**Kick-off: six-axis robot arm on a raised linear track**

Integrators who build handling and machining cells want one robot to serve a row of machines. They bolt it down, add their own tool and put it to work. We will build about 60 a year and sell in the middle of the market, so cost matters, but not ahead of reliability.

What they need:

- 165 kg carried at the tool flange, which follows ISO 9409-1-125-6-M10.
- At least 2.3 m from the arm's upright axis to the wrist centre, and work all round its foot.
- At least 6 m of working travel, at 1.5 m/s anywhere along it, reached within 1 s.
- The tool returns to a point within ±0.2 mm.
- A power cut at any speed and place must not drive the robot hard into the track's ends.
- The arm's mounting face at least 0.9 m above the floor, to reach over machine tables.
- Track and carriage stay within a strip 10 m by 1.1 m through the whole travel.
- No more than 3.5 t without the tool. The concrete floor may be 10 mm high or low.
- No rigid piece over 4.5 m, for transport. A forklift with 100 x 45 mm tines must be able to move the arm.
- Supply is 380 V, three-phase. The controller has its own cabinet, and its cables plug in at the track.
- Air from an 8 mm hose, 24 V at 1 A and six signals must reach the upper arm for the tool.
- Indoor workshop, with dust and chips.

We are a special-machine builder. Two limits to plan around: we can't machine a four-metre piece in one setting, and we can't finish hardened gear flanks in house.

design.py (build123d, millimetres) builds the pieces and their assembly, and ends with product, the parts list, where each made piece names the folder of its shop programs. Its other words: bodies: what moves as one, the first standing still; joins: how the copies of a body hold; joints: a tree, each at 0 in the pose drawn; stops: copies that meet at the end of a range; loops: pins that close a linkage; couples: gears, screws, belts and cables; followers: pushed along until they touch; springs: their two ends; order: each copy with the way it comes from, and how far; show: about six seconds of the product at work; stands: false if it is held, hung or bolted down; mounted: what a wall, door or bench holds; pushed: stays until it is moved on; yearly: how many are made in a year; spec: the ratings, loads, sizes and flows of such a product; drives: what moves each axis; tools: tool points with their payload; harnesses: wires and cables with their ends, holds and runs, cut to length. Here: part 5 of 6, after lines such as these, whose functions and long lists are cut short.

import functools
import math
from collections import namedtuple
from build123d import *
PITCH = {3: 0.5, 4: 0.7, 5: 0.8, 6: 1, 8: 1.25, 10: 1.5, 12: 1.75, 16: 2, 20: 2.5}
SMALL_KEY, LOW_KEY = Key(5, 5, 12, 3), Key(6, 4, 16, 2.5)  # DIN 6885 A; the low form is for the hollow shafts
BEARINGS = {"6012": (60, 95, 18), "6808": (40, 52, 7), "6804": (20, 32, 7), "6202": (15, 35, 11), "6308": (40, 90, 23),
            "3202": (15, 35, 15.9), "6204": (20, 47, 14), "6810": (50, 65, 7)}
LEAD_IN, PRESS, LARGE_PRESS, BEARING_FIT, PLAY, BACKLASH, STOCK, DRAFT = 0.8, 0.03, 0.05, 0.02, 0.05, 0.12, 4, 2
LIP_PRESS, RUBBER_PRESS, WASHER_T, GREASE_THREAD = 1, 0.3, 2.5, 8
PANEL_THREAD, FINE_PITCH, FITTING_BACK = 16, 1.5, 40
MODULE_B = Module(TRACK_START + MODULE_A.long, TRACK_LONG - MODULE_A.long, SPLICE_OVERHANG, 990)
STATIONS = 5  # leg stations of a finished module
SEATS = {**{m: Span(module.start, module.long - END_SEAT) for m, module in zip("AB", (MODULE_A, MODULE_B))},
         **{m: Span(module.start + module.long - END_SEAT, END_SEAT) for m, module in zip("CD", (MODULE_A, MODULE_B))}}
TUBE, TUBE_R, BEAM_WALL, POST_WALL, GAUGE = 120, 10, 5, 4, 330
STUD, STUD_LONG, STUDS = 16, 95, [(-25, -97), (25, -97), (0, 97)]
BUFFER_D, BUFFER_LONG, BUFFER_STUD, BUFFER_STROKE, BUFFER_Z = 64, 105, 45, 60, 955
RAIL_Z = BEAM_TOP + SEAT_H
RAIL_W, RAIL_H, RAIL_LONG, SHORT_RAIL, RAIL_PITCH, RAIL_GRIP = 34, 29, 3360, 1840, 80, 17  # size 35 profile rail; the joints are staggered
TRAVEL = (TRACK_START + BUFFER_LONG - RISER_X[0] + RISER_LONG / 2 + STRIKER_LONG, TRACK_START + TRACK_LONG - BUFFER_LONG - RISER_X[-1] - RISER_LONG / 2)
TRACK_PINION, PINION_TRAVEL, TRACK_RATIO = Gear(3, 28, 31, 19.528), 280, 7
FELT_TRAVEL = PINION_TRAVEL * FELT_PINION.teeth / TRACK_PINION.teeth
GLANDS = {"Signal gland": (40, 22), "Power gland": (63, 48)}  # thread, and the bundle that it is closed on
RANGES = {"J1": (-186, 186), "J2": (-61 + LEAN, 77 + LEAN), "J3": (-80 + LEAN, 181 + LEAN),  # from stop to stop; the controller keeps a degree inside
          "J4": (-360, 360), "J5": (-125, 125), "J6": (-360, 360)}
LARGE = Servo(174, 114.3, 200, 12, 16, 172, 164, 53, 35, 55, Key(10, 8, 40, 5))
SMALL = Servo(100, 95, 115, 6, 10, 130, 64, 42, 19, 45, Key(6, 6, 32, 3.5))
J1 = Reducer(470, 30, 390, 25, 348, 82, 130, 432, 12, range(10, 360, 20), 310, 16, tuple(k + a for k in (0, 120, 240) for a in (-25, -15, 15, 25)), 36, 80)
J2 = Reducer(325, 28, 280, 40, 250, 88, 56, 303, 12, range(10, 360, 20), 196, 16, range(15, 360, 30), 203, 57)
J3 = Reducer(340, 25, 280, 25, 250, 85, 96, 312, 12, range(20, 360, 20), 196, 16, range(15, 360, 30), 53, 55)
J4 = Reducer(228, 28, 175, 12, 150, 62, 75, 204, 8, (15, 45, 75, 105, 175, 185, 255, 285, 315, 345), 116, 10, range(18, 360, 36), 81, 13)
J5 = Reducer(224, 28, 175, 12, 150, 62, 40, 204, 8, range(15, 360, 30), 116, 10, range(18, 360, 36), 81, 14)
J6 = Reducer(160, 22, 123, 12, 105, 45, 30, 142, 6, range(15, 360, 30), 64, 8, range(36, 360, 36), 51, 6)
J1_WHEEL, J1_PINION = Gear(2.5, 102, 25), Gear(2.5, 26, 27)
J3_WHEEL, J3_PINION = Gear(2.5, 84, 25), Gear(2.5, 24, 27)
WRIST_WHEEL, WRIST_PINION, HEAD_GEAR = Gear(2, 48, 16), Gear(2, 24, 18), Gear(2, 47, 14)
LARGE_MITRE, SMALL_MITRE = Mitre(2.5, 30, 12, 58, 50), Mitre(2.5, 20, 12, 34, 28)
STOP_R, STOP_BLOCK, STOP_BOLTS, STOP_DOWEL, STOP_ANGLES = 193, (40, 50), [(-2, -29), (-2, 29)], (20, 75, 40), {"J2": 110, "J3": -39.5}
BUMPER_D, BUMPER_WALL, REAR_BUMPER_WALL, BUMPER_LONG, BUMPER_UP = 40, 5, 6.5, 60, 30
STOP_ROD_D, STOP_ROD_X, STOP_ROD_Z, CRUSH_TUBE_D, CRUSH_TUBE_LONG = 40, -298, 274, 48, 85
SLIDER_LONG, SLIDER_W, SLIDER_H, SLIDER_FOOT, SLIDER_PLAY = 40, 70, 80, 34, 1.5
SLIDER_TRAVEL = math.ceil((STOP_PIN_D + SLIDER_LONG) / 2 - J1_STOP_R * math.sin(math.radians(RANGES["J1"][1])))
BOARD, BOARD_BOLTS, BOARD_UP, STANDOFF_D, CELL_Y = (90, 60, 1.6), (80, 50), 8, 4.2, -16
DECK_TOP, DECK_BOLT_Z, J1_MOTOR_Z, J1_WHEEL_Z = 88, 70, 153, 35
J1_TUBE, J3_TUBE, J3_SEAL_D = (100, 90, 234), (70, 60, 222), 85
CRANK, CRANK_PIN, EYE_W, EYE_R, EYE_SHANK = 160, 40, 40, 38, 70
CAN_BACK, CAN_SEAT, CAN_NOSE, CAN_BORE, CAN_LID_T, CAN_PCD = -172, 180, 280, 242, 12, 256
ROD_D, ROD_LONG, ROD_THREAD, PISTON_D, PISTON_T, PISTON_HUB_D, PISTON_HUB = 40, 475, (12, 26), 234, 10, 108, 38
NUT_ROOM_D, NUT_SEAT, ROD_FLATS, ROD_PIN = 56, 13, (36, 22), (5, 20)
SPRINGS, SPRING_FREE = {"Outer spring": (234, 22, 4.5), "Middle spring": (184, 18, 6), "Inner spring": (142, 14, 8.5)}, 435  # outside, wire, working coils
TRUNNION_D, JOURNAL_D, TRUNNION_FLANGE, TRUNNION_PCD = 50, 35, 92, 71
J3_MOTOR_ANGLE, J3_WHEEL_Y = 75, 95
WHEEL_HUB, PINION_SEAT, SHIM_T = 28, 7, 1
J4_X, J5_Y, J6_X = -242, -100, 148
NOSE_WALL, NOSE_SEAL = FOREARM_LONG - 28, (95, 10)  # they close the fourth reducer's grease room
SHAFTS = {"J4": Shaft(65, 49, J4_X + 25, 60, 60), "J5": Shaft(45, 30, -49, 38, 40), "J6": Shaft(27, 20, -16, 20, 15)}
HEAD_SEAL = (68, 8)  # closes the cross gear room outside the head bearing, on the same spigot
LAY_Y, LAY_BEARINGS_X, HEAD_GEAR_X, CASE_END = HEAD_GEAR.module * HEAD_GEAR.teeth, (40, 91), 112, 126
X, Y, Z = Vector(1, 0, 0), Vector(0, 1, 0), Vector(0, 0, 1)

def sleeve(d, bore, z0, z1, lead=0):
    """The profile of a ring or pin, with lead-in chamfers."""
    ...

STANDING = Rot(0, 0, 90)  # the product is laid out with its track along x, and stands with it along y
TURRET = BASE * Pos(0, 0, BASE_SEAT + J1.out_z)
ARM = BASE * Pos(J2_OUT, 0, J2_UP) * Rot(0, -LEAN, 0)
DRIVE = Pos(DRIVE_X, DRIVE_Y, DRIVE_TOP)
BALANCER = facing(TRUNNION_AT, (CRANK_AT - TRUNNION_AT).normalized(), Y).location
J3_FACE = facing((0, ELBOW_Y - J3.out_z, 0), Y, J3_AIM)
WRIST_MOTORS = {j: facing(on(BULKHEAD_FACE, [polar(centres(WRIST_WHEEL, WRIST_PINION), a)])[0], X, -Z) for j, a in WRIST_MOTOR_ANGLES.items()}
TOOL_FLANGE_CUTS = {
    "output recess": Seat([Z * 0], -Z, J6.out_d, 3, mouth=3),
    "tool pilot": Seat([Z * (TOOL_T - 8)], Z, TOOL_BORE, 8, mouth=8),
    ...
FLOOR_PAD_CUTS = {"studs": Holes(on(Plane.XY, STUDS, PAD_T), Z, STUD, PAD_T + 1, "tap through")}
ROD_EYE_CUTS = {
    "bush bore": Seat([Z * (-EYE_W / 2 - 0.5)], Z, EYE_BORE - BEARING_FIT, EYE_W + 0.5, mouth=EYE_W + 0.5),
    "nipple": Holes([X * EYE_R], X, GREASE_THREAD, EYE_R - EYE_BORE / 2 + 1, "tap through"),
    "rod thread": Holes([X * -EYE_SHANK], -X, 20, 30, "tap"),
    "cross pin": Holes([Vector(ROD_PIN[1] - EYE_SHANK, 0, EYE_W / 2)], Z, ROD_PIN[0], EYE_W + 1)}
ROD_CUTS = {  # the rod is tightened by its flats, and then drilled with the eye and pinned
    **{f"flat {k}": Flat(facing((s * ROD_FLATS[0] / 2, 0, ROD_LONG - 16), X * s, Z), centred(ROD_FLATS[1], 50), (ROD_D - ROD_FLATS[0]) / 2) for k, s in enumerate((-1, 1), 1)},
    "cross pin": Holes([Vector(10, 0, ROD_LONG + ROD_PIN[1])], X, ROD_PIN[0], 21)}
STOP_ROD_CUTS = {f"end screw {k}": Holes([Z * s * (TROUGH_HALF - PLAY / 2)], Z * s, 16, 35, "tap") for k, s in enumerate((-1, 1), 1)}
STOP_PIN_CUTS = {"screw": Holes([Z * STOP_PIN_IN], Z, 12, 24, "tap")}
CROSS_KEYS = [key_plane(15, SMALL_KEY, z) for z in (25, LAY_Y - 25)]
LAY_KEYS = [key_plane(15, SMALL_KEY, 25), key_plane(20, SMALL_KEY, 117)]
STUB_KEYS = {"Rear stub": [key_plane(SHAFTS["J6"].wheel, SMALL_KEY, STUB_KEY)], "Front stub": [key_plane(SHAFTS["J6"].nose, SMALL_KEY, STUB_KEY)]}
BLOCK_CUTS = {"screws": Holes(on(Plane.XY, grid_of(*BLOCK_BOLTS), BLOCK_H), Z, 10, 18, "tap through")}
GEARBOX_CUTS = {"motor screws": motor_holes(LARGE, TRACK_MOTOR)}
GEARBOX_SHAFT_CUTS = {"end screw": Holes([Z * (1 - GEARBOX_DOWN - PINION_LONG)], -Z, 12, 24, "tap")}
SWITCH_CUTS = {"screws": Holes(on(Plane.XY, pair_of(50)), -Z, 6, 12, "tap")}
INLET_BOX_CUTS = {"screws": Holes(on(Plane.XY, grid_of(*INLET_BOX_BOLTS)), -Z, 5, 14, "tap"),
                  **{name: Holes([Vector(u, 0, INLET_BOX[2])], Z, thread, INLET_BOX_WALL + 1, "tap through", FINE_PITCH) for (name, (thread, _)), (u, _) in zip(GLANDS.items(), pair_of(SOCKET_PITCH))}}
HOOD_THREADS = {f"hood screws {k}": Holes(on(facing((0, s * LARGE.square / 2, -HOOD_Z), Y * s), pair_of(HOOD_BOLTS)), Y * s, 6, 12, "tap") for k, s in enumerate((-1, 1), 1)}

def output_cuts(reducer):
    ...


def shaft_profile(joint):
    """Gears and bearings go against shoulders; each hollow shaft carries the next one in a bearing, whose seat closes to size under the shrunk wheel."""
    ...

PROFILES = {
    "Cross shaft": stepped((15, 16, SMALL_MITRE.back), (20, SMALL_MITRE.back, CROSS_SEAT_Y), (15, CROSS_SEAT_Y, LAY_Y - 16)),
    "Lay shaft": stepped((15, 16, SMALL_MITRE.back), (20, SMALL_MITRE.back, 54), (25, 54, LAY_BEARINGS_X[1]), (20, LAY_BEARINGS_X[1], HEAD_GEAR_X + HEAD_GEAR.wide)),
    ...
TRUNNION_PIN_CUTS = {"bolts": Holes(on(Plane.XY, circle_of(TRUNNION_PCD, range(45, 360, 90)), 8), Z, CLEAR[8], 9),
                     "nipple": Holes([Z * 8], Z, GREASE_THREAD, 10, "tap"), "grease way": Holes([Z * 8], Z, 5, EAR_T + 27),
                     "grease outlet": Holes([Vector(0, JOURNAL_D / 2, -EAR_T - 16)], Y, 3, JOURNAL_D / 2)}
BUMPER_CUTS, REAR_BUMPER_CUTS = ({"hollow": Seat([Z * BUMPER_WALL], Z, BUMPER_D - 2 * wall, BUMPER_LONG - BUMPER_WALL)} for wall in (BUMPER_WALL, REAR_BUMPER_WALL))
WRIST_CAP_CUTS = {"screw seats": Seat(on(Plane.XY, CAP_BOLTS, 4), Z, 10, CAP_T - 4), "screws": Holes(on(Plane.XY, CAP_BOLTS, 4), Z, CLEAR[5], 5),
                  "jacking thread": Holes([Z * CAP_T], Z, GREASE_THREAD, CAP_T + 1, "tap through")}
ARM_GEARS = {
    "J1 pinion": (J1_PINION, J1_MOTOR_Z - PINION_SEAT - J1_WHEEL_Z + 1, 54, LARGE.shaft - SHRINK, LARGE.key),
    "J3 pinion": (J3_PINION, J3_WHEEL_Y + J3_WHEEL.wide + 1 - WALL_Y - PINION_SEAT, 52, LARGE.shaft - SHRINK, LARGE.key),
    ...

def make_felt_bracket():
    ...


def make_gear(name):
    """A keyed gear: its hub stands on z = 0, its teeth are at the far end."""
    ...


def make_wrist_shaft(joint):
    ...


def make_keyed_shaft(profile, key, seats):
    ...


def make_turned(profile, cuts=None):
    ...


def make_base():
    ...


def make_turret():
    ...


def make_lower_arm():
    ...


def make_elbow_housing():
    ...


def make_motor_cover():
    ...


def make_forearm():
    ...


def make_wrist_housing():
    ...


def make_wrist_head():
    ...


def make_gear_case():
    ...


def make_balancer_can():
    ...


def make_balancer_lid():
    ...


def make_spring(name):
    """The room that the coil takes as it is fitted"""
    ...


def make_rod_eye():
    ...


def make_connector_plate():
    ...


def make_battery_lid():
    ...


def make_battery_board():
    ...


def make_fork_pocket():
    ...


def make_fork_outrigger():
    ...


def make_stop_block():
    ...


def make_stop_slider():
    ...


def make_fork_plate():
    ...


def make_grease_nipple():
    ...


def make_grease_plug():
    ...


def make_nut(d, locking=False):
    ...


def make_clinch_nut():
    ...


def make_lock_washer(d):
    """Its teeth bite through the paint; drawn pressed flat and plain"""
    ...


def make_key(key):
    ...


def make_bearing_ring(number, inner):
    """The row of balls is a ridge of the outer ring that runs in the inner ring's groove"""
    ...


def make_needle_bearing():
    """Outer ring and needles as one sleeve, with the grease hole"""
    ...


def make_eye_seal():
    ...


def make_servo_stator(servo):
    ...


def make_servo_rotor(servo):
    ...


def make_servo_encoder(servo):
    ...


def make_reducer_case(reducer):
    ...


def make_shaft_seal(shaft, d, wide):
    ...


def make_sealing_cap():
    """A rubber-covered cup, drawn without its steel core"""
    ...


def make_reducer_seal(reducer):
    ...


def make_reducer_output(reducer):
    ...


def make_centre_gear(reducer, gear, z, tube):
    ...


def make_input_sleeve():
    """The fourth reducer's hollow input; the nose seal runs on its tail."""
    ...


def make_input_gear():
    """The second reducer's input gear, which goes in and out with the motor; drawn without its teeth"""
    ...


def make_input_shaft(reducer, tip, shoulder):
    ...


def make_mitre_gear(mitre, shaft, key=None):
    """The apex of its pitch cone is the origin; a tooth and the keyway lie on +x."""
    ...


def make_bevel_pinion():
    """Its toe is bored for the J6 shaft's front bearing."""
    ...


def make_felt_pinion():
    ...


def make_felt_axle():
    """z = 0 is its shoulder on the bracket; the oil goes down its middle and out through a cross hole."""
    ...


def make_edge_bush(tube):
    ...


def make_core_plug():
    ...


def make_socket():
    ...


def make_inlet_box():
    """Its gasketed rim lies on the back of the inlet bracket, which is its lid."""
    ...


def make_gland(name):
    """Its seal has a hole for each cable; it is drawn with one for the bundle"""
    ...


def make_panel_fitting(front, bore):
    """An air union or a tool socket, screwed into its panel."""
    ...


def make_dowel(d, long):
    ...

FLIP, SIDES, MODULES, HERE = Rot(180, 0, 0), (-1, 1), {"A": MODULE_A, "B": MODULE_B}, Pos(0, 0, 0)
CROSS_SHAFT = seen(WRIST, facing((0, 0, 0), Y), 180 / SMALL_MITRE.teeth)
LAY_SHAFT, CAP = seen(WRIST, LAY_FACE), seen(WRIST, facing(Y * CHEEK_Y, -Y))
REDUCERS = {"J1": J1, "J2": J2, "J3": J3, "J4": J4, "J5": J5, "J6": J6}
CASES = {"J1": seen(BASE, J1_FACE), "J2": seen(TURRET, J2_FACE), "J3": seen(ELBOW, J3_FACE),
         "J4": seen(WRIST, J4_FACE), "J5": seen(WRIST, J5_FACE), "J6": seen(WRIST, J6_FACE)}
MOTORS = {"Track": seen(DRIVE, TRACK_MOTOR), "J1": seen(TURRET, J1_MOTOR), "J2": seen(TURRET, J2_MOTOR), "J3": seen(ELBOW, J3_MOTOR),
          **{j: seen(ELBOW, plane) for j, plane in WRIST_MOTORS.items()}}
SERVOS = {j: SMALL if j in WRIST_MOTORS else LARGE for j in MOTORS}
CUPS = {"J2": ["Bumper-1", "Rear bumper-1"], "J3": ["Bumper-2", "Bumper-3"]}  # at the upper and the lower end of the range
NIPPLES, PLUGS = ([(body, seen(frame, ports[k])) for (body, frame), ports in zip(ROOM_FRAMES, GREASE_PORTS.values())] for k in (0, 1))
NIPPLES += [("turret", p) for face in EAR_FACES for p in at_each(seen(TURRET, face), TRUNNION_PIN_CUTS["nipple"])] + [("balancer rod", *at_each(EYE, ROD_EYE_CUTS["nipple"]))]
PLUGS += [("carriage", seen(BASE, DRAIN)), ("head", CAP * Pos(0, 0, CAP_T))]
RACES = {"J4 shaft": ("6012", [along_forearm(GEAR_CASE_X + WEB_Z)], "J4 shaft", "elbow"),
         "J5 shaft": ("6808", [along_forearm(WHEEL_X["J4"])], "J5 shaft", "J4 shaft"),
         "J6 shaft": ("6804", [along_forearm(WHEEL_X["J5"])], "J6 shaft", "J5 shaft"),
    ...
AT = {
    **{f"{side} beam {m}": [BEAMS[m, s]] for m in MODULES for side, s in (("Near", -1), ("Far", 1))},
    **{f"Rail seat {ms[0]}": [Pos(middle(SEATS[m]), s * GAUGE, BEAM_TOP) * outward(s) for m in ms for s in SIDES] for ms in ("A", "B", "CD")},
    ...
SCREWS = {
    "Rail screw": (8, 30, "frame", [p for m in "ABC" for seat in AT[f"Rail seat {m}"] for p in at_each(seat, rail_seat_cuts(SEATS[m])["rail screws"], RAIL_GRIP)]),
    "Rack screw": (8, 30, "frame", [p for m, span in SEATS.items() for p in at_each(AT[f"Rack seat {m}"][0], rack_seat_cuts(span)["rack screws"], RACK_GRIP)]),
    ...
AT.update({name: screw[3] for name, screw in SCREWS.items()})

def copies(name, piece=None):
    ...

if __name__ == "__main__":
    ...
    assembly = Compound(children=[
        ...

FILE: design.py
        *copies("Felt bracket", make_felt_bracket()),  # Felt bracket
        *copies("Felt axle", make_felt_axle()),  # Felt axle
        *copies("Felt pinion", make_felt_pinion()),  # Felt pinion
        *copies("Felt nut", make_nut(10)),  # Felt nut
        *copies("Base", make_base()),  # Base
        *copies("Connector plate", make_connector_plate()),  # Connector plate
        *copies("Battery lid", make_battery_lid()),  # Battery lid
        *copies("Battery board", make_battery_board()),  # Battery board
        *copies("Turret", make_turret()),  # Turret
        *copies("Fork plate", make_fork_plate()),  # Fork plate
        *copies("Fork pocket", make_fork_pocket()),  # Fork pocket
        *copies("Fork outrigger", make_fork_outrigger()),  # Fork outrigger
        *copies("Stop slider", make_stop_slider()),  # Stop slider
        *copies("Slider bush", make_turned(sleeve(STOP_ROD_D + 4 + 2 * PRESS, STOP_ROD_D + PLAY, 0, SLIDER_LONG, 0.5))),  # Slider bush
        *copies("Stop rod", make_turned(PROFILES["Stop rod"], STOP_ROD_CUTS)),  # Stop rod
        *copies("Stop pin", make_turned(PROFILES["Stop pin"], STOP_PIN_CUTS)),  # Stop pin
        *copies("Crush tube", make_turned(PROFILES["Crush tube"])),  # Crush tube
        *copies("Stop block", make_stop_block()),  # Stop block
        *copies("Bumper", make_turned(PROFILES["Bumper"], BUMPER_CUTS)),  # Bumper
        *copies("Rear bumper", make_turned(PROFILES["Bumper"], REAR_BUMPER_CUTS)),  # Rear bumper
        *copies("Stop dowel", make_dowel(STOP_DOWEL[0] + BEARING_FIT, STOP_DOWEL[1])),  # Stop dowel
        *copies("Lower arm", make_lower_arm()),  # Lower arm
        *copies("Balancer can", make_balancer_can()),  # Balancer can
        *copies("Balancer lid", make_balancer_lid()),  # Balancer lid
        *copies("Rod eye", make_rod_eye()),  # Rod eye
        *copies("Elbow housing", make_elbow_housing()),  # Elbow housing
        *copies("Motor cover", make_motor_cover()),  # Motor cover
        *copies("Forearm", make_forearm()),  # Forearm
        *copies("Wrist housing", make_wrist_housing()),  # Wrist housing
        *copies("Wrist head", make_wrist_head()),  # Wrist head
        *copies("Gear case", make_gear_case()),  # Gear case
        *copies("Bearing spacer", make_turned(PROFILES["Bearing spacer"])),  # Bearing spacer
        *copies("Bevel spacer", make_turned(PROFILES["Bevel spacer"])),  # Bevel spacer
        *copies("J1 cable tube", make_turned(PROFILES["J1 cable tube"])),  # J1 cable tube
        *copies("J3 cable tube", make_turned(PROFILES["J3 cable tube"])),  # J3 cable tube
        *copies("Crank pin", make_turned(PROFILES["Crank pin"])),  # Crank pin
        *copies("Balancer rod", make_turned(PROFILES["Balancer rod"], ROD_CUTS)),  # Balancer rod
        *copies("Spring plate", make_turned(PROFILES["Spring plate"])),  # Spring plate
        *copies("Pinion washer", make_turned(PROFILES["Pinion washer"])),  # Pinion washer
        *copies("Trunnion pin", make_turned(PROFILES["Trunnion pin"], TRUNNION_PIN_CUTS)),  # Trunnion pin
        *copies("Wrist cap", make_turned(PROFILES["Wrist cap"], WRIST_CAP_CUTS)),  # Wrist cap
        *copies("Tool flange", make_turned(PROFILES["Tool flange"], TOOL_FLANGE_CUTS)),  # Tool flange
        *copies("Track pinion", make_gear("Track pinion")),  # Track pinion
        *copies("J1 pinion", make_gear("J1 pinion")),  # J1 pinion
        *copies("J3 pinion", make_gear("J3 pinion")),  # J3 pinion
        *copies("J4 pinion", make_gear("J4 pinion")),  # J4 pinion
        *copies("J5 pinion", make_gear("J5 pinion")),  # J5 pinion
        *copies("J6 pinion", make_gear("J6 pinion")),  # J6 pinion
        *copies("J4 wheel", make_gear("J4 wheel")),  # J4 wheel
        *copies("J5 wheel", make_gear("J5 wheel")),  # J5 wheel
        *copies("J6 wheel", make_gear("J6 wheel")),  # J6 wheel
        *copies("Head gear", make_gear("Head gear")),  # Head gear
        *copies("J4 shaft", make_wrist_shaft("J4")),  # J4 shaft
        *copies("J4 key", make_key(LOW_KEY)),  # J4 key
        *copies("J5 shaft", make_wrist_shaft("J5")),  # J5 shaft
        *copies("J5 key", make_key(LOW_KEY)),  # J5 key
        *copies("J6 shaft", make_turned(shaft_profile("J6"))),  # J6 shaft
        *copies("Rear stub", make_keyed_shaft(PROFILES["Rear stub"], SMALL_KEY, STUB_KEYS["Rear stub"])),  # Rear stub
        *copies("Front stub", make_keyed_shaft(PROFILES["Front stub"], SMALL_KEY, STUB_KEYS["Front stub"])),  # Front stub
        *copies("J6 key", make_key(SMALL_KEY)),  # J6 key
        *copies("Cross shaft", make_keyed_shaft(PROFILES["Cross shaft"], SMALL_KEY, CROSS_KEYS)),  # Cross shaft
        *copies("Cross key", make_key(SMALL_KEY)),  # Cross key
        *copies("Lay shaft", make_keyed_shaft(PROFILES["Lay shaft"], SMALL_KEY, LAY_KEYS)),  # Lay shaft
        *copies("Lay key", make_key(SMALL_KEY)),  # Lay key
        *copies("J5 bevel pinion", make_bevel_pinion()),  # J5 bevel pinion
        *copies("J5 bevel wheel", make_mitre_gear(LARGE_MITRE, 20, SMALL_KEY)),  # J5 bevel wheel
        *copies("J6 bevel gear", make_mitre_gear(SMALL_MITRE, SHAFTS["J6"].nose, SMALL_KEY)),  # J6 bevel gear
        *copies("Outer spring", make_spring("Outer spring")),  # Outer spring
        *copies("Middle spring", make_spring("Middle spring")),  # Middle spring
        *copies("Inner spring", make_spring("Inner spring")),  # Inner spring
        *copies("Edge bush", make_edge_bush(J1_TUBE)),  # Edge bush
        *copies("Small edge bush", make_edge_bush(J3_TUBE)),  # Small edge bush
        *copies("Air union", make_panel_fitting(15, 14)),  # Air union
        *copies("Tool socket", make_panel_fitting(12, 9)),  # Tool socket
        *copies("Rod bush", make_turned(sleeve(ROD_D + 4 + 2 * PRESS, ROD_D, 0, 50, 0.5))),  # Rod bush
        *copies("Eye bush", make_needle_bearing()),  # Eye bush
        *copies("Eye seal", make_eye_seal()),  # Eye seal
        *copies("Trunnion bush", make_turned(sleeve(JOURNAL_D + 4 + 2 * PRESS, JOURNAL_D, 0, 20, 0.5))),  # Trunnion bush
        *copies("Core plug", make_core_plug()),  # Core plug
        *copies("J1 tube seal", make_shaft_seal(J1_TUBE[0], J1.bore, 12)),  # J1 tube seal
        *copies("J3 tube seal", make_shaft_seal(J3_TUBE[0], J3_SEAL_D, 8)),  # J3 tube seal
        *copies("Nose seal", make_shaft_seal(J4.bore, *NOSE_SEAL)),  # Nose seal
        *copies("Head seal", make_shaft_seal(BEARINGS["6810"][0], *HEAD_SEAL)),  # Head seal
        *copies("Grease nipple", make_grease_nipple()),  # Grease nipple
        *copies("Grease plug", make_grease_plug()),  # Grease plug
        *copies("Sealing cap", make_sealing_cap()),  # Sealing cap
        *copies("Track stator", make_servo_stator(LARGE)),  # Track stator
        *copies("Track rotor", make_servo_rotor(LARGE)),  # Track rotor
        *copies("Track encoder", make_servo_encoder(LARGE)),  # Track encoder
        *copies("J1 stator", make_servo_stator(LARGE)),  # J1 stator
        *copies("J1 rotor", make_servo_rotor(LARGE)),  # J1 rotor
        *copies("J1 encoder", make_servo_encoder(LARGE)),  # J1 encoder
        *copies("J2 stator", make_servo_stator(LARGE)),  # J2 stator
        *copies("J2 rotor", make_servo_rotor(LARGE)),  # J2 rotor
        *copies("J2 encoder", make_servo_encoder(LARGE)),  # J2 encoder
        *copies("J3 stator", make_servo_stator(LARGE)),  # J3 stator
        *copies("J3 rotor", make_servo_rotor(LARGE)),  # J3 rotor
        *copies("J3 encoder", make_servo_encoder(LARGE)),  # J3 encoder
        *copies("J4 stator", make_servo_stator(SMALL)),  # J4 stator
        *copies("J4 rotor", make_servo_rotor(SMALL)),  # J4 rotor
        *copies("J4 encoder", make_servo_encoder(SMALL)),  # J4 encoder
        *copies("J5 stator", make_servo_stator(SMALL)),  # J5 stator
        *copies("J5 rotor", make_servo_rotor(SMALL)),  # J5 rotor
        *copies("J5 encoder", make_servo_encoder(SMALL)),  # J5 encoder
        *copies("J6 stator", make_servo_stator(SMALL)),  # J6 stator
        *copies("J6 rotor", make_servo_rotor(SMALL)),  # J6 rotor
        *copies("J6 encoder", make_servo_encoder(SMALL)),  # J6 encoder
        *copies("J1 reducer case", make_reducer_case(J1)),  # J1 reducer case
        *copies("J1 reducer seal", make_reducer_seal(J1)),  # J1 reducer seal
        *copies("J1 reducer output", make_reducer_output(J1)),  # J1 reducer output
        *copies("J1 reducer input", make_centre_gear(J1, J1_WHEEL, J1.out_z + J1_WHEEL_Z, J1_TUBE[0])),  # J1 reducer input
        *copies("J2 reducer case", make_reducer_case(J2)),  # J2 reducer case
        *copies("J2 reducer seal", make_reducer_seal(J2)),  # J2 reducer seal
        *copies("J2 reducer output", make_reducer_output(J2)),  # J2 reducer output
        *copies("J2 reducer input", make_input_gear()),  # J2 reducer input
        *copies("J3 reducer case", make_reducer_case(J3)),  # J3 reducer case
        *copies("J3 reducer seal", make_reducer_seal(J3)),  # J3 reducer seal
        *copies("J3 reducer output", make_reducer_output(J3)),  # J3 reducer output
        *copies("J3 reducer input", make_centre_gear(J3, J3_WHEEL, J3_WHEEL_Y - J3_FACE.origin.Y, J3_TUBE[0])),  # J3 reducer input
        *copies("J4 reducer case", make_reducer_case(J4)),  # J4 reducer case
        *copies("J4 reducer seal", make_reducer_seal(J4)),  # J4 reducer seal
        *copies("J4 reducer output", make_reducer_output(J4)),  # J4 reducer output
        *copies("J4 reducer input", make_input_sleeve()),  # J4 reducer input
        *copies("J5 reducer case", make_reducer_case(J5)),  # J5 reducer case
        *copies("J5 reducer seal", make_reducer_seal(J5)),  # J5 reducer seal
        *copies("J5 reducer output", make_reducer_output(J5)),  # J5 reducer output
        *copies("J5 reducer input", make_input_shaft(J5, -66, J5_Y + LARGE_MITRE.back)),  # J5 reducer input
        *copies("J6 reducer case", make_reducer_case(J6)),  # J6 reducer case
        *copies("J6 reducer seal", make_reducer_seal(J6)),  # J6 reducer seal
        *copies("J6 reducer output", make_reducer_output(J6)),  # J6 reducer output
        *copies("J6 reducer input", make_input_shaft(J6, HEAD_GEAR_X - J6_X, -16)),  # J6 reducer input
        *copies("J4 shaft bearing inner", make_bearing_ring("6012", True)),  # J4 shaft bearing inner
        *copies("J4 shaft bearing outer", make_bearing_ring("6012", False)),  # J4 shaft bearing outer
        *copies("J5 shaft bearing inner", make_bearing_ring("6808", True)),  # J5 shaft bearing inner
        *copies("J5 shaft bearing outer", make_bearing_ring("6808", False)),  # J5 shaft bearing outer
        *copies("J6 shaft bearing inner", make_bearing_ring("6804", True)),  # J6 shaft bearing inner
        *copies("J6 shaft bearing outer", make_bearing_ring("6804", False)),  # J6 shaft bearing outer
        *copies("Mitre bearing inner", make_bearing_ring("6202", True)),  # Mitre bearing inner
        *copies("Mitre bearing outer", make_bearing_ring("6202", False)),  # Mitre bearing outer
        *copies("Neck bearing inner", make_bearing_ring("6308", True)),  # Neck bearing inner
        *copies("Neck bearing outer", make_bearing_ring("6308", False)),  # Neck bearing outer
        *copies("Cross bearing inner", make_bearing_ring("3202", True)),  # Cross bearing inner
        *copies("Cross bearing outer", make_bearing_ring("3202", False)),  # Cross bearing outer
        *copies("Head bearing inner", make_bearing_ring("6810", True)),  # Head bearing inner
        *copies("Head bearing outer", make_bearing_ring("6810", False)),  # Head bearing outer
        *copies("Lay bearing inner", make_bearing_ring("6204", True)),  # Lay bearing inner
        *copies("Lay bearing outer", make_bearing_ring("6204", False)),  # Lay bearing outer
        *copies("Inlet signal socket", make_socket()),  # Inlet signal socket
        *copies("Inlet power socket", make_socket()),  # Inlet power socket
        *copies("Base signal socket", make_socket()),  # Base signal socket
        *copies("Base power socket", make_socket()),  # Base power socket
        *copies("Inlet box", make_inlet_box()),  # Inlet box
        *copies("Signal gland", make_gland("Signal gland")),  # Signal gland
        *copies("Power gland", make_gland("Power gland")),  # Power gland
        *copies("Levelling nut", make_nut(STUD)),  # Levelling nut
        *copies("Foot nut", make_nut(STUD)),  # Foot nut
        *copies("Splice nut", make_nut(16)),  # Splice nut
        *copies("End nut", make_nut(16)),  # End nut
        *copies("Buffer nut", make_nut(12, locking=True)),  # Buffer nut
        *copies("Push nut", make_nut(10)),  # Push nut
        *copies("Rod nut", make_nut(20, locking=True)),  # Rod nut
        *copies("Levelling stud", make_turned(sleeve(STUD, 0, -STUD_LONG, 0))),  # Levelling stud
        *copies("Tray nut", make_clinch_nut()),  # Tray nut
        *copies("Stand nut", make_clinch_nut()),  # Stand nut
        *copies("Standoff", make_turned(sleeve(STANDOFF_D, 3, 0, BOARD_UP))),  # Standoff
        *copies("Dowel", make_dowel(10, 20)),  # Dowel
        *copies("Splice dowel", make_dowel(12, 40)),  # Splice dowel
        *copies("Rack dowel", make_dowel(8, 40)),  # Rack dowel
        *copies("Riser dowel", make_dowel(10, 30)),  # Riser dowel
        *copies("Base dowel", make_dowel(16, 60)),  # Base dowel
        *copies("Case dowel", make_dowel(6, 30)),  # Case dowel
        *copies("Rod pin", make_turned(sleeve(ROD_PIN[0] + PRESS, 3, 0, EYE_W, 0.4))),  # Rod pin
        *copies("J6 shim", make_turned(sleeve(23.5, 20, 0, SHIM_T))),  # J6 shim
        *copies("Forearm washer", make_turned(sleeve(24, 13, 0, WASHER_T))),  # Forearm washer
        *copies("Keeper washer", make_turned(sleeve(15, 5.3, 0, 1.2))),  # Keeper washer
        *copies("Drive washer", make_turned(sleeve(24, 13, 0, WASHER_T))),  # Drive washer
        *copies("Earth lock washer", make_lock_washer(5)),  # Earth lock washer
        *copies("Hood lock washer", make_lock_washer(6)),  # Hood lock washer
        *copies("Panel lock washer", make_lock_washer(6)),  # Panel lock washer
        *copies("Rail screw"),  # Rail screw
        *copies("Rack screw"),  # Rack screw
        *copies("Splice bolt"),  # Splice bolt
        *copies("End bolt"),  # End bolt
        *copies("Rail cover screw"),  # Rail cover screw
        *copies("Tray screw"),  # Tray screw
        *copies("Stand screw"),  # Stand screw
        *copies("Shoe screw"),  # Shoe screw
        *copies("Dog screw"),  # Dog screw
        *copies("Slow dog screw"),  # Slow dog screw
        *copies("Inlet box screw"),  # Inlet box screw
        *copies("Striker screw"),  # Striker screw
        *copies("Felt bracket screw"),  # Felt bracket screw
        *copies("Inlet screw"),  # Inlet screw
        *copies("Earth screw"),  # Earth screw
        *copies("Inlet socket screw"),  # Inlet socket screw
        *copies("Frame bridge screw"),  # Frame bridge screw
        *copies("Carriage bridge screw"),  # Carriage bridge screw
        *copies("Turret bridge screw"),  # Turret bridge screw
        *copies("Lower arm bridge screw"),  # Lower arm bridge screw
        *copies("Hose bridge screw"),  # Hose bridge screw
        *copies("Fixed chain screw"),  # Fixed chain screw
        *copies("Moving chain screw"),  # Moving chain screw
        *copies("Turret stay screw"),  # Turret stay screw
        *copies("Riser screw"),  # Riser screw
        *copies("Drive plate screw"),  # Drive plate screw
        *copies("Guard screw"),  # Guard screw
        *copies("Gearbox screw"),  # Gearbox screw
        *copies("Push block screw"),  # Push block screw
        *copies("Push screw"),  # Push screw
        *copies("Pinion screw"),  # Pinion screw
        *copies("Hood screw"),  # Hood screw
        *copies("Switch plate screw"),  # Switch plate screw
        *copies("Switch screw"),  # Switch screw
        *copies("Lubricator screw"),  # Lubricator screw
        *copies("Base bolt"),  # Base bolt
        *copies("Connector plate screw"),  # Connector plate screw
        *copies("Base socket screw"),  # Base socket screw
        *copies("Base earth screw"),  # Base earth screw
        *copies("Base stay screw"),  # Base stay screw
        *copies("Battery lid screw"),  # Battery lid screw
        *copies("Board screw"),  # Board screw
        *copies("Track motor screw"),  # Track motor screw
        *copies("J1 motor screw"),  # J1 motor screw
        *copies("J2 motor screw"),  # J2 motor screw
        *copies("J3 motor screw"),  # J3 motor screw
        *copies("J4 motor screw"),  # J4 motor screw
        *copies("J5 motor screw"),  # J5 motor screw
        *copies("J6 motor screw"),  # J6 motor screw
        *copies("J1 case screw"),  # J1 case screw
        *copies("J2 case screw"),  # J2 case screw
        *copies("J3 case screw"),  # J3 case screw
        *copies("J4 case screw"),  # J4 case screw
        *copies("J5 case screw"),  # J5 case screw
        *copies("J6 case screw"),  # J6 case screw
        *copies("J1 output bolt"),  # J1 output bolt
        *copies("J2 output bolt"),  # J2 output bolt
        *copies("J3 output bolt"),  # J3 output bolt
        *copies("J4 output bolt"),  # J4 output bolt
        *copies("J5 output bolt"),  # J5 output bolt
        *copies("J6 output bolt"),  # J6 output bolt
        *copies("Fork screw"),  # Fork screw
        *copies("Outrigger screw"),  # Outrigger screw
        *copies("J1 inner bolt"),  # J1 inner bolt
        *copies("Slider screw"),  # Slider screw
        *copies("J1 stop screw"),  # J1 stop screw
        *copies("J2 stop screw"),  # J2 stop screw
        *copies("J3 stop screw"),  # J3 stop screw
        *copies("J2 bumper screw"),  # J2 bumper screw
        *copies("J3 bumper screw"),  # J3 bumper screw
        *copies("Arm earth screw"),  # Arm earth screw
        *copies("Blanking screw"),  # Blanking screw
        *copies("Oil hole screw"),  # Oil hole screw
        *copies("Pan screw"),  # Pan screw
        *copies("Trunnion screw"),  # Trunnion screw
        *copies("Crank screw"),  # Crank screw
        *copies("Balancer lid screw"),  # Balancer lid screw
        *copies("Elbow stay screw"),  # Elbow stay screw
        *copies("Forearm bolt"),  # Forearm bolt
        *copies("Motor cover screw"),  # Motor cover screw
        *copies("Gear case screw"),  # Gear case screw
        *copies("Keeper screw"),  # Keeper screw
        *copies("Wrist cap screw"),  # Wrist cap screw
    ])


# ======== Product ========
def every(*names):
    return [f"{name}-{k}" for name in names for k in range(1, len(AT[name]) + 1)]


def some(name, *numbers):
    return [f"{name}-{k}" for k in numbers]


def place_of(copy):
    name, _, k = copy.rpartition("-")
    return AT[name][int(k) - 1]


def stood(v):
    """A point or direction of the layout, in the frame in which the product stands."""
    return [round(c, 6) for c in (STANDING * Pos(*v)).position]


def heading(frame, direction=Z):
    return tuple(round(v, 6) for v in (frame * Pos(direction)).position - frame.position)


def point(frame, *at):
    return stood((frame * Pos(*(at or (0, 0, 0)))).position)


def way(frame, direction=Z):
    return stood(heading(frame, direction))


def threads(cuts):
    return [{"male": False, "d": h.d, "pitch": h.fine or PITCH[h.d], "from": list(p), "to": list(p - h.out * h.depth)} for h in cuts.values() if "tap" in h.kind for p in h.at]


def male(d, z0, z1, fine=0):
    return {"male": True, "d": d, "pitch": fine or PITCH[d], "from": [0, 0, z0], "to": [0, 0, z1]}


def made(material, finish, *names):
    return {name: {"folder": name.lower().replace(" ", "_"), "material": material, "finish": finish} for name in names}


def bought(what, grams, finish="steel", material="steel", **more):
    return {"bought": what, "grams": round(grams, 2), "finish": finish, "material": material, **more}


YELLOW, GREY, BLACK, RED = "#f5c400 paint", "#6a6664 paint", "#232427 paint", "#d8281e plastic"
STEEL, SHEET, GEAR_STEEL, SHAFT_STEEL = "mild steel S235", "steel DC01", "case-hardening steel 16MnCr5", "alloy steel 42CrMo4"
BEAM_NAMES = [f"{side} beam {m}" for m in MODULES for side in ("Near", "Far")]
SEAT_NAMES = [name for name in AT if " seat " in name]
SERVO_NAMES = {LARGE: "AC servo motor 400 V, 30 Nm at stall on 20 A, 75 Nm on 50 A, 4000 rpm at most, 174 flange, with 24 V brake of 30 Nm and absolute encoder",
               SMALL: "AC servo motor 400 V, 8 Nm at stall on 6.5 A, 20 Nm on 16 A, 5000 rpm at most, 100 flange, with 24 V brake of 8 Nm and absolute encoder"}
SERVO_GRAMS = {LARGE: 23000, SMALL: 6500}
GUIDE, GEARBOX = "profile rail guide size 35 with flanged ball runner blocks", "planetary gearbox 7:1 for rack drives, low backlash, 600 Nm peak, 40 shaft in taper roller bearings for 15 kN radial"
PIECES = {
    **made(STEEL, BLACK, *BEAM_NAMES, *SEAT_NAMES, "Brace A", "Brace B", "Post", "Cross member", "Lap plate",
           "Foot plate", "Gusset", "Floor pad", "Beam flange", "Slow dog", "Switch plate", "Fork plate", "Fork pocket", "Fork outrigger", "Drive plate", "Adapter pad"),
    **made(STEEL, "#8b8a88 paint", "Carriage plate"),
    **made("structural steel S355", BLACK, "End plate"),
    **made(SHAFT_STEEL, "blackened steel", "Stop slider", "Stop rod", "Stop pin"),
    **made("aluminium 6063-T6", "aluminium", "Bumper", "Rear bumper", "Crush tube"),
    **made(STEEL, "zinc steel", "Switch dog", "Push block", "Pinion washer", "Inlet bracket"),
    **made(STEEL, YELLOW, "Balancer lid"),
    **made(SHEET, BLACK, "Rail cover A", "Rail cover B", "Pinion guard"),
    **made(SHEET, YELLOW, "Motor hood"),
    **made(STEEL, GREY, "Connector plate"),
    **made(SHEET, GREY, "Battery lid"),
    **made("galvanised steel DX51D", "zinc steel", "Tray A", "Tray B", "Tray C", "Tray D", "Tray E", "Tie bridge", "Cable stay", "Long stay", "Felt bracket", "Glide stand"),
    **made("acetal (POM)", "#e4e6e8 plastic", "Glide shoe"),
    **made("aluminium 6061-T6", BLACK, "Riser", "Striker", "Chain spacer"),
    **made("aluminium 6061-T6", YELLOW, "Wrist cap"),
    **made("cast iron", GREY, "Base"),
    **made("cast iron", YELLOW, "Balancer can"),
    **made("ductile iron", YELLOW, "Turret", "Lower arm", "Wrist housing", "Wrist head"),
    **made("aluminium A356", YELLOW, "Elbow housing", "Motor cover", "Forearm", "Gear case"),
    **made("steel C45", "blackened steel", "Trunnion pin", "Rod eye", "Spring plate", "Tool flange", "Bearing spacer", "Bevel spacer", "J1 cable tube", "J3 cable tube", "Stop block"),
    **made(SHAFT_STEEL, "steel", "Balancer rod", "J4 shaft", "J5 shaft", "J6 shaft", "Rear stub", "Front stub", "Cross shaft", "Lay shaft"),
    **made(GEAR_STEEL, "steel", *ARM_GEARS),
    **made(GEAR_STEEL, "blackened steel", "Crank pin"),
    **made("spring steel", "blackened steel", *SPRINGS),
    **made("FR4", "green", "Battery board"),
    **{name: {"bought": f"ISO4762 M{d}x{long}", "finish": "blackened steel"} for name, (d, long, *_) in SCREWS.items()},
    **{name: {"bought": "ISO4032 M16"} for name in ("Levelling nut", "Foot nut", "Splice nut", "End nut")},
    "Buffer nut": {"bought": "ISO7040 M12"}, "Push nut": {"bought": "ISO4032 M10"}, "Felt nut": {"bought": "ISO4032 M10"}, "Rod nut": {"bought": "ISO7040 M20"}, "Drive washer": {"bought": "ISO7089 M12"},
    "Levelling stud": {"bought": f"ROD M{STUD}x{STUD_LONG}"}, "Tray nut": {"bought": "CLINCH M6"}, "Stand nut": {"bought": "CLINCH M6"},
    "Standoff": {"bought": f"STANDOFF M3x{BOARD_UP}"}, "Dowel": {"bought": "ISO2338 10x20"},
    "Splice dowel": {"bought": "ISO2338 12x40"}, "Rack dowel": {"bought": "ISO2338 8x40"}, "Riser dowel": {"bought": "ISO2338 10x30"}, "Base dowel": {"bought": "ISO2338 16x60"},
    "Earth lock washer": bought("serrated lock washer DIN 6798 A 5.3", 0.25, "zinc steel"),
    **{name: bought("serrated lock washer DIN 6798 A 6.4", 0.35, "zinc steel") for name in ("Hood lock washer", "Panel lock washer")},
    "Keeper washer": bought("large washer ISO 7093 size 5", 2),
    "Case dowel": {"bought": "ISO2338 6x30"}, "Rod pin": bought("spring pin ISO 8752 5 x 40", 4), "J6 shim": bought("shim ring 20 x 23.5 x 1", 1),
    "Forearm washer": bought("hardened washer ISO 7089 size 12, 300 HV", 6),
    "Stop dowel": bought("hardened dowel pin ISO 8734 20 m6 x 75", 183),
    "Shoe sleeve": bought("headed compression limiter for M6, 13 x 10", 10.5, "zinc steel"),
    "Air union": bought("push-in bulkhead union for an 8 hose, M16 x 1.5", 35, "nickel", "brass", threads=[male(PANEL_THREAD, 0, -10, FINE_PITCH)]),
    "Tool socket": bought("M12 panel socket, 8 poles, M16 x 1.5", 30, "nickel", "brass", threads=[male(PANEL_THREAD, 0, -10, FINE_PITCH)]),
    "Rail": bought(GUIDE, 21168), "Short rail": bought(GUIDE, 11592), "Runner block": bought(GUIDE, 1560, threads=threads(BLOCK_CUTS)),
    "Rack": bought("helical rack module 3, 29 x 29, quality 6, hardened and ground, set of 8 lengths of 1000", 45600),
    "Track pinion": bought("helical pinion for the module 3 rack, 28 teeth, quality 6, case-hardened and ground, bore 40 with keyway", 1800),
    "Energy chain": bought("energy chain 200 x 60, bend radius 150, pitch 80, 4.4 m, self-supporting over 2.2 m with 3.5 kg/m, with separators and end brackets", 13200, "black plastic", "PA6-GF30"),
    "Buffer": bought("polyurethane buffer 64 x 105 with M12 stud", 380, RED, "TPU", threads=[male(12, 0, -BUFFER_STUD)]),
    "Gearbox case": bought(GEARBOX, 12500, BLACK, threads=threads(GEARBOX_CUTS)),
    "Gearbox output": bought(GEARBOX, 5500, threads=threads(GEARBOX_SHAFT_CUTS)), "Gearbox input": bought(GEARBOX, 1000),
    "Position switch": bought("inductive safety switch 24 V, range 8, two lanes with two opening channels each, with M12 plug", 180, "#d9d2a0 plastic", "PBT-GF30", threads=threads(SWITCH_CUTS)),
    "Lubricator": bought("spring-fed lubricator 250 ml with elbow outlet for a 6 hose", 900, "#dfe3e4 plastic", "PA6"),
    "Felt pinion": bought("felt lubricating pinion, module 3, 18 helical teeth, with plain bush", 30, "#b9b5aa plastic", "felt"),
    "Felt axle": bought("axle 16 for a lubricating pinion, with M10 stud and hose tail", 60, threads=[male(10, 0, 16)]),
    **{f"{where} power socket": bought("heavy-duty connector, bulkhead housing 24B with crimp modules: 16 poles 40 A 690 V for 10 mm2, 28 poles 16 A 500 V, first-mating earth frame with two 10 mm2 terminals", 300, "aluminium", "aluminium") for where in ("Inlet", "Base")},
    **{f"{where} signal socket": bought("heavy-duty connector, bulkhead housing 24B with 46-pole crimp insert and screen bar, gold contacts", 260, "aluminium", "aluminium") for where in ("Inlet", "Base")},
    "Inlet box": bought("die-cast enclosure IP65, 190 x 150 x 120, with rim gasket and entries M40 and M63", 1150, GREY, "aluminium", threads=threads(INLET_BOX_CUTS)),
    **{name: bought(f"EMC cable gland M{thread} x 1.5 with multiple seal", 5 * thread, "nickel", "brass", threads=[male(thread, 0, -10, FINE_PITCH)]) for name, (thread, _) in GLANDS.items()},
    "Edge bush": bought("ribbed cable protection bush for a 90 bore", 18, "black plastic", "PA6"),
    "Small edge bush": bought("ribbed cable protection bush for a 60 bore", 12, "black plastic", "PA6"),
    "Core plug": bought("ribbed sealing plug 46", 8, "black plastic", "LDPE"),
    "Rod bush": bought("wrapped PTFE-lined bush 40 x 44 x 50", 95, "bronze", "bronze"),
    "Slider bush": bought("wrapped PTFE-lined bush 40 x 44 x 40", 76, "bronze", "bronze"),
    "Eye bush": bought("needle roller bearing NK 40/30, 40 x 50 x 30, with grease groove and hole, 45 kN dynamic, 97 kN static", 125),
    "Eye seal": bought("radial shaft seal for needle bearings 40 x 50 x 4", 6, "black rubber", "rubber NBR"),
    "Trunnion bush": bought("wrapped bronze bush with grease pockets 35 x 39 x 20", 34, "bronze", "bronze"),
    "J1 tube seal": bought("radial shaft seal 100 x 130 x 12", 110, "black rubber", "rubber NBR"),
    "J3 tube seal": bought("radial shaft seal 70 x 85 x 8", 25, "black rubber", "rubber NBR"),
    "Nose seal": bought("radial shaft seal 75 x 95 x 10", 45, "black rubber", "rubber NBR"),
    "Head seal": bought("radial shaft seal with dust lip 50 x 68 x 8", 22, "black rubber", "rubber NBR"),
    "Grease nipple": bought("cone grease nipple with ball check, taper thread M8 x 1.25", 6, "zinc steel", threads=[male(GREASE_THREAD, 0, -8)]),
    "Grease plug": bought("hexagon socket plug, taper thread M8 x 1.25", 3, "blackened steel", threads=[male(GREASE_THREAD, 0, -8)]),
    "Sealing cap": bought("bore sealing cap 65 x 8", 28, "black rubber", "rubber NBR"),
    "J5 bevel pinion": bought("mitre bevel gear module 2.5, 30 teeth, hardened, long hub, bores finished to 40 and 35", 520),
    "J5 bevel wheel": bought("mitre bevel gear module 2.5, 30 teeth, hardened, bore 20", 500),
    "J6 bevel gear": bought("mitre bevel gear module 2.5, 20 teeth, hardened, bore 15", 125),
    **{f"{j} key": bought("parallel key DIN 6885 low form 6 x 4 x 16", 3) for j in ("J4", "J5")},
    **{f"{j} key": bought("parallel key DIN 6885 A 5 x 5 x 12", 2) for j in ("J6", "Cross", "Lay")}}
PIECES["Floor pad"]["threads"], PIECES["Rod eye"]["threads"] = threads(FLOOR_PAD_CUTS), threads({"rod": ROD_EYE_CUTS["rod thread"]})
PIECES["Balancer rod"]["threads"] = [male(20, PISTON_HUB - 5, -ROD_THREAD[0]), male(20, ROD_LONG + 5, ROD_LONG + ROD_THREAD[1])]
for name, (number, *_) in RACES.items():
    bore, d, wide = BEARINGS[number]
    for ring, share in (("inner", 0.3), ("outer", 0.7)):
        listed = number in ("6804", "6202", "6204")
        kind = "double-row angular-contact" if number == "3202" else "deep-groove"
        PIECES[f"{name} bearing {ring}"] = {"bought": f"BEARING {number}"} if listed else bought(f"sealed {kind} ball bearing {number} C3, {bore} x {d} x {wide}", share * 0.004 * (d * d - bore * bore) * wide)
for j, servo in SERVOS.items():
    what, grams = f"{j} {SERVO_NAMES[servo]}", SERVO_GRAMS[servo]
    PIECES[f"{j} stator"] = bought(what, 0.68 * grams, BLACK, threads=threads(HOOD_THREADS) if j == "Track" else [])
    PIECES[f"{j} rotor"] = bought(what, 0.29 * grams)
    PIECES[f"{j} encoder"] = bought(what, 0.03 * grams, RED, "PBT-GF30")
for j, reducer in REDUCERS.items():
    what, grams = f"{j} cycloidal reducer {reducer.ratio}:1, {reducer.d} across, with main bearings and lip seal", 1000 * reducer.kg
    PIECES[f"{j} reducer case"] = bought(what, 0.38 * grams, YELLOW if j in ("J2", "J3", "J5") else "blackened steel")
    share = 0.05 if reducer is J2 else 0.088
    PIECES[f"{j} reducer output"] = bought(what, (0.618 - share) * grams, threads=threads(output_cuts(reducer)))
    PIECES[f"{j} reducer input"] = bought(what, share * grams)
    PIECES[f"{j} reducer seal"] = bought(what, 0.002 * grams, "black rubber", "rubber NBR")

BODIES = {
    "frame": [],
    "carriage": every("Runner block", "Riser", "Carriage plate", "Adapter pad", "Drive plate", "Drive washer", "Pinion guard", "Push block", "Push nut", "Gearbox case", "Track stator", "Track encoder",
                      "Motor hood", "Hood lock washer", "Switch plate", "Position switch", "Lubricator", "Base", "Connector plate", "Battery lid", "Standoff", "Battery board",
                      "Base signal socket", "Base power socket", "Panel lock washer", "Riser dowel", "Base dowel", "Striker", "Chain spacer", "Felt bracket", "Felt axle", "Felt nut",
                      "J1 reducer case", "J1 reducer seal", "J1 tube seal", "Stop rod", "Crush tube") + some("Tie bridge", 3, 4, 5, 6, 7, 12, 13, 14) + ["Cable stay-1", "Earth lock washer-2", "Air union-2"],
    "J1 stop": every("Stop slider", "Slider bush"),
    "pinion": every("Gearbox output", "Track pinion", "Pinion washer"),
    "felt pinion": every("Felt pinion"),
    "track rotor": every("Track rotor", "Gearbox input"),

    "turret": every("Turret", "J1 reducer output", "J1 stator", "J1 encoder", "J2 stator", "J2 encoder", "J2 reducer case", "J2 reducer seal", "Fork plate", "Fork pocket",
                    "Fork outrigger", "J1 cable tube", "Edge bush", "Trunnion pin", "Stop pin") + some("Tie bridge", 8, 9) + CUPS["J2"] + ["Stop block-1", "Stop dowel-1", "Long stay-2", "Dowel-1"],
    "J1 input": every("J1 reducer input"), "J1 rotor": every("J1 rotor", "J1 pinion"),
    "lower arm": every("Lower arm", "J2 reducer output", "J3 reducer output", "Core plug", "J3 cable tube", "Small edge bush", "Crank pin") + some("Tie bridge", 10, 11) + some("Dowel", 2, 3) + ["Earth lock washer-3"],
    "J2 rotor": every("J2 rotor", "J2 reducer input"),
    "balancer": every("Balancer can", "Balancer lid", "Rod bush", "Trunnion bush", *SPRINGS),
    "balancer rod": every("Balancer rod", "Spring plate", "Rod nut", "Rod eye", "Rod pin", "Eye bush", "Eye seal"),
    "elbow": every("Elbow housing", "J3 reducer case", "J3 reducer seal", "J3 tube seal", "Motor cover", "Forearm", "J4 reducer case", "J4 reducer seal", "Nose seal", "Forearm washer", "Tool socket",
                   *(f"J{k} {part}" for k in (3, 4, 5, 6) for part in ("stator", "encoder"))) + CUPS["J3"] + ["Long stay-1", "Dowel-7", "Stop block-2", "Stop dowel-2", "Air union-3"],
    "J3 input": every("J3 reducer input"),
    **{f"J{k} rotor": every(f"J{k} rotor", f"J{k} pinion") for k in (3, 4, 5, 6)},
    "wrist": every("Wrist housing", "J4 reducer output", "Bearing spacer", "J5 reducer case", "J5 reducer seal") + ["Dowel-4"],
    "J4 shaft": every("J4 shaft", "J4 wheel", "J4 key", "J4 reducer input"),
    "J5 shaft": every("J5 shaft", "J5 wheel", "J5 key", "J5 bevel pinion", "Bevel spacer"),
    "J5 input": every("J5 reducer input", "J5 bevel wheel"),
    "head": every("Wrist head", "J5 reducer output", "Wrist cap", "Gear case", "Case dowel", "Keeper washer", "Head seal", "Sealing cap", "J6 reducer case", "J6 reducer seal") + ["Dowel-5"],
    "J6 shaft": every("J6 shaft", "Rear stub", "Front stub", "J6 wheel", "J6 key", "J6 shim") + ["J6 bevel gear-1"],
    "cross shaft": every("Cross shaft", "Cross key") + some("J6 bevel gear", 2, 3),
    "lay shaft": every("Lay shaft", "Lay key") + ["J6 bevel gear-4", "Head gear-1"],
    "J6 input": ["J6 reducer input-1", "Head gear-2"],
    "flange": every("Tool flange", "J6 reducer output") + ["Dowel-6"]}
for name, (_, _, body, _) in SCREWS.items():
    BODIES[body] += every(name)
for name, places in (("Grease nipple", NIPPLES), ("Grease plug", PLUGS)):
    for (body, _), copy in zip(places, every(name)):
        BODIES[body].append(copy)
for name, (_, _, inner, outer) in RACES.items():
    BODIES[inner] += every(f"{name} bearing inner")
    BODIES[outer] += every(f"{name} bearing outer")


def beam_under(copy):
    at = place_of(copy).position
    return f"{'Near' if at.Y < 0 else 'Far'} beam {'A' if at.X < MODULE_B.start else 'B'}-1"


def posts_by(copy, count):
    return sorted(every("Post"), key=lambda post: (place_of(post).position - place_of(copy).position).length)[:count]


def pressed(holder, *held):
    return [[copy, holder, "press"] for copy in held]


# MAG fillet welds; keyed hubs go on warm against their shoulders, so that no force passes through a bearing; bearings, bushes, seals and dowels are pressed
# Keys (h9 in P9) and dowels (m6 in H7) are drawn at their nominal size
JOINS = [
    *([copy, beam_under(copy), "weld"] for copy in every("Post", "Lap plate", "Beam flange", *SEAT_NAMES)),
    *([copy, *posts_by(copy, 1), "weld"] for copy in every("Foot plate", "Gusset", "Lap plate")),
    *([copy, post, "weld"] for copy in every("Cross member", "Brace A", "Brace B") for post in posts_by(copy, 2)),
    *([*pair, "weld"] for pair in zip(every("Fork pocket"), every("Fork plate"))),
    *([plate, "Fork outrigger-1", "weld"] for plate in some("Fork plate", 4, 5)),
    *([nut, f"Glide stand-{k // 2 + 1}", "press"] for k, nut in enumerate(every("Stand nut"))),
    *pressed("Tray C-1", *every("Tray nut")), *pressed("Battery lid-1", *every("Standoff")),
    *([dowel, f"Rack seat {m}-1", "press"] for dowel in every("Rack dowel") for m, span in SEATS.items() if 0 < place_of(dowel).position.X - span.start < span.long),
    *pressed("Carriage plate-1", *every("Riser dowel", "Base dowel")),
    *pressed("Beam flange-2", "Splice dowel-1"), *pressed("Beam flange-4", "Splice dowel-2"), *pressed("Gearbox output-1", "Track pinion-1"),
    *pressed("Track rotor-1", "Gearbox input-1"),  # the gearbox's own clamp hub grips the motor's shaft
    *pressed("J2 rotor-1", "J2 reducer input-1"),
    *(join for k in (1, 3, 4, 5, 6) for join in pressed(f"J{k} rotor-1", f"J{k} pinion-1")),
    *(join for k in range(1, 7) for join in pressed(f"J{k} reducer output-1", f"Dowel-{k}")),
    *pressed("Stop block-1", "Stop dowel-1"), *pressed("Stop block-2", "Stop dowel-2"), *pressed("Stop slider-1", "Slider bush-1"), *pressed("Stop rod-1", *every("Crush tube")),
    *pressed("Base-1", "J1 tube seal-1"), *pressed("Turret-1", "J1 cable tube-1", "Stop dowel-1"), *pressed("J1 cable tube-1", *every("Edge bush")),
    *pressed("Lower arm-1", *every("J3 cable tube", "Core plug")), *pressed("J3 cable tube-1", *every("Small edge bush")), *pressed("Wrist head-1", *every("Case dowel")),
    *pressed("Balancer can-1", *every("Rod bush", "Trunnion bush")), *pressed("Rod eye-1", *every("Eye bush", "Eye seal", "Rod pin")),
    *pressed("Elbow housing-1", "J3 tube seal-1", "Dowel-7", "Stop dowel-2"), *pressed("Forearm-1", "Nose seal-1"),
    *pressed("J4 shaft-1", *every("J4 wheel", "J4 key", "J4 reducer input", "J4 shaft bearing inner")),
    *pressed("J5 shaft-1", *every("J5 wheel", "J5 key", "J5 bevel pinion", "J5 shaft bearing inner", "Neck bearing inner")),
    *pressed("J6 shaft-1", *every("Rear stub", "Front stub")), *pressed("Rear stub-1", "J6 wheel-1", "J6 key-1", "J6 shaft bearing inner-1"),
    *pressed("Front stub-1", "J6 bevel gear-1", "J6 key-2", "Mitre bearing inner-1"),
    *pressed("Wrist housing-1", *every("Neck bearing outer", "Cross bearing outer", "Head bearing inner")),
    *pressed("J5 reducer input-1", "J5 bevel wheel-1"), *pressed("J6 reducer input-1", "Head gear-2"),
    *pressed("Cross shaft-1", *every("Cross key", "Cross bearing inner"), *some("J6 bevel gear", 2, 3)),
    *pressed("Lay shaft-1", *every("Lay key", "Lay bearing inner"), "J6 bevel gear-4", "Head gear-1"),
    *pressed("Gear case-1", *every("Lay bearing outer", "Head bearing outer", "Head seal", "Sealing cap"))]


def hinge(name, parent, frame, axis, body=None):
    return {"name": name, "type": "hinge", "on": parent, "moves": body or name, "at": point(frame), "axis": stood(axis), **({"range": list(RANGES[name])} if name in RANGES else {})}


JOINTS = [
    # The range runs from buffer to buffer, and the controller keeps 80 inside it; the chain rolls on its link pins where it is said to flex
    {"name": "track", "type": "slide", "on": "frame", "moves": "carriage", "at": point(HERE, 0, -GAUGE, RAIL_Z + RAIL_H / 2), "axis": stood(X), "range": list(TRAVEL), "flexes": "Energy chain-1"},
    hinge("J1", "carriage", TURRET, Z, "turret"), hinge("J2", "turret", ARM, Y, "lower arm"), hinge("J3", "lower arm", CASES["J3"], -Y, "elbow"),
    hinge("J4", "elbow", CASES["J4"], X, "wrist"), hinge("J5", "wrist", CASES["J5"], -Y, "head"), hinge("J6", "head", CASES["J6"], X, "flange"),
    hinge("pinion", "carriage", DRIVE, Z), hinge("felt pinion", "carriage", AT["Felt pinion"][0], Z), hinge("track rotor", "carriage", MOTORS["Track"], Z),
    hinge("J1 input", "turret", TURRET, Z), hinge("J1 rotor", "turret", MOTORS["J1"], Z), hinge("J2 rotor", "turret", MOTORS["J2"], Y),
    hinge("J3 input", "elbow", CASES["J3"], -Y), hinge("J3 rotor", "elbow", MOTORS["J3"], -Y),
    *(hinge(f"{j} rotor", "elbow", MOTORS[j], X) for j in WRIST_MOTORS),
    *(hinge(f"{j} shaft", "elbow", CASES["J4"], X) for j in WRIST_MOTORS),
    hinge("J5 input", "wrist", CASES["J5"], -Y), hinge("cross shaft", "head", CROSS_SHAFT, Y),
    hinge("lay shaft", "head", LAY_SHAFT, X), hinge("J6 input", "head", CASES["J6"], X),
    {**hinge("balancer", "turret", BALANCER, Y), "range": [-35, 2]},
    {"name": "J1 stop", "type": "slide", "on": "carriage", "moves": "J1 stop", "at": point(AT["Stop slider"][0]), "axis": stood(-Y), "range": [-SLIDER_TRAVEL, SLIDER_TRAVEL]},
    {"name": "balancer rod", "type": "slide", "on": "balancer", "moves": "balancer rod", "at": point(BALANCER, 0, 0, CAN_NOSE), "axis": way(BALANCER), "range": [-88, 62]}]


def geared(follows, drive, ratio, *between, **more):
    return {"follows": follows, "drive": drive, "ratio": ratio, "between": list(between), **more}


def reduced(follows, j, ratio):
    return geared(follows, j, ratio, f"{j} reducer input-1", f"{j} reducer output-1", unit=True)


# Each couple follows one joint; the J5 and J6 shafts also turn with the wrist axes that they pass through
COUPLES = [
    geared("pinion", "track", -360 / PINION_TRAVEL, "Track pinion-1", "Rack-1"),
    geared("felt pinion", "track", -360 / FELT_TRAVEL, "Felt pinion-1", "Rack-1"),
    geared("track rotor", "pinion", TRACK_RATIO, "Gearbox input-1", "Gearbox output-1", unit=True),
    reduced("J1 input", "J1", -J1.ratio), geared("J1 rotor", "J1 input", -J1_WHEEL.teeth / J1_PINION.teeth, "J1 pinion-1", "J1 reducer input-1"),
    reduced("J2 rotor", "J2", J2.ratio),
    reduced("J3 input", "J3", -J3.ratio), geared("J3 rotor", "J3 input", -J3_WHEEL.teeth / J3_PINION.teeth, "J3 pinion-1", "J3 reducer input-1"),
    reduced("J4 shaft", "J4", -J4.ratio),
    reduced("J5 input", "J5", -J5.ratio), geared("J5 shaft", "J5 input", 1, "J5 bevel pinion-1", "J5 bevel wheel-1"),
    reduced("J6 input", "J6", -J6.ratio), geared("lay shaft", "J6 input", -1, "Head gear-1", "Head gear-2"),
    geared("cross shaft", "lay shaft", 1, "J6 bevel gear-3", "J6 bevel gear-4"), geared("J6 shaft", "cross shaft", 1, "J6 bevel gear-1", "J6 bevel gear-2"),
    *(geared(f"{j} rotor", f"{j} shaft", -WRIST_WHEEL.teeth / WRIST_PINION.teeth, f"{j} pinion-1", f"{j} wheel-1") for j in WRIST_MOTORS)]


def put(what, come, travel):
    names = [what] if isinstance(what, str) else what
    return {"put": [copy for name in names for copy in (every(name) if name in AT else [name])], "from": stood(come), "travel": travel}


def lead(what, *moves):
    return {"put": every(what) if what in AT else [what], "path": [stood(move) for move in moves]}


def fit(*names, travel=30):
    """Steps that bring copies in along their own z, those of one direction together."""
    steps = []
    for name in names:
        ways = {}
        for copy in every(name) if name in AT else [name]:
            ways.setdefault(heading(place_of(copy)), []).append(copy)
        screw = SCREWS.get(name.partition("-")[0])
        steps += [put(together, come, screw[1] + 15 if screw else travel) for come, together in ways.items()]
    return steps


def group(name, steps, come, travel):
    return [{"group": name, "steps": steps}, put("@" + name, come, travel)]


def bearing(name, come, travel, k=1):
    return put([f"{name} bearing inner-{k}", f"{name} bearing outer-{k}"], come, travel)


def reducer_unit(j):
    return [f"{j} reducer {part}" for part in ("case", "seal", "output", "input")]


def mount_motor(j):
    unit, come = [f"{j} {part}" for part in ("stator", "rotor", "encoder")], heading(MOTORS[j], -Z)
    if j == "Track":
        return [put(unit, come, 100), put(f"{j} motor screw", come, 260)]
    return [*group(f"{j} motor", [put(unit, come, 10), *fit("J2 reducer input" if j == "J2" else f"{j} pinion", travel=70)], come, 350), put(f"{j} motor screw", come, 400)]


def stop(k, j):
    screws = [put(screw, heading(place_of(screw)), BUMPER_LONG + 20) for screw in every(f"{j} bumper screw")]
    return [*fit(f"Stop dowel-{k}", travel=60), *group(f"{j} stop", [*fit(f"Stop block-{k}", *CUPS[j]), *screws], Y, 90), *fit(f"{j} stop screw")]


def weldment(m):
    mine = lambda *names: [copy for copy in every(*names) if beam_under(copy).endswith(f"{m}-1")]
    flanges = mine("Beam flange")
    return [put(mine("Foot plate"), Z, 20), put(mine("Post"), Z, 50), put(mine("Gusset"), Z, 650),
            put(mine("Cross member")[STATIONS:], Z, 500), put(f"Brace {m}", Z, 500), put(mine("Cross member")[:STATIONS], Z, 150),
            put([f"Near beam {m}", f"Far beam {m}"], Z, 50), put(mine("Lap plate")[::2], -Y, 80), put(mine("Lap plate")[1::2], Y, 80),
            put(flanges[::2], -X, 30), put(flanges[1::2], X, 30), *(put(seat, Z, 80) for seat in mine(*SEAT_NAMES))]
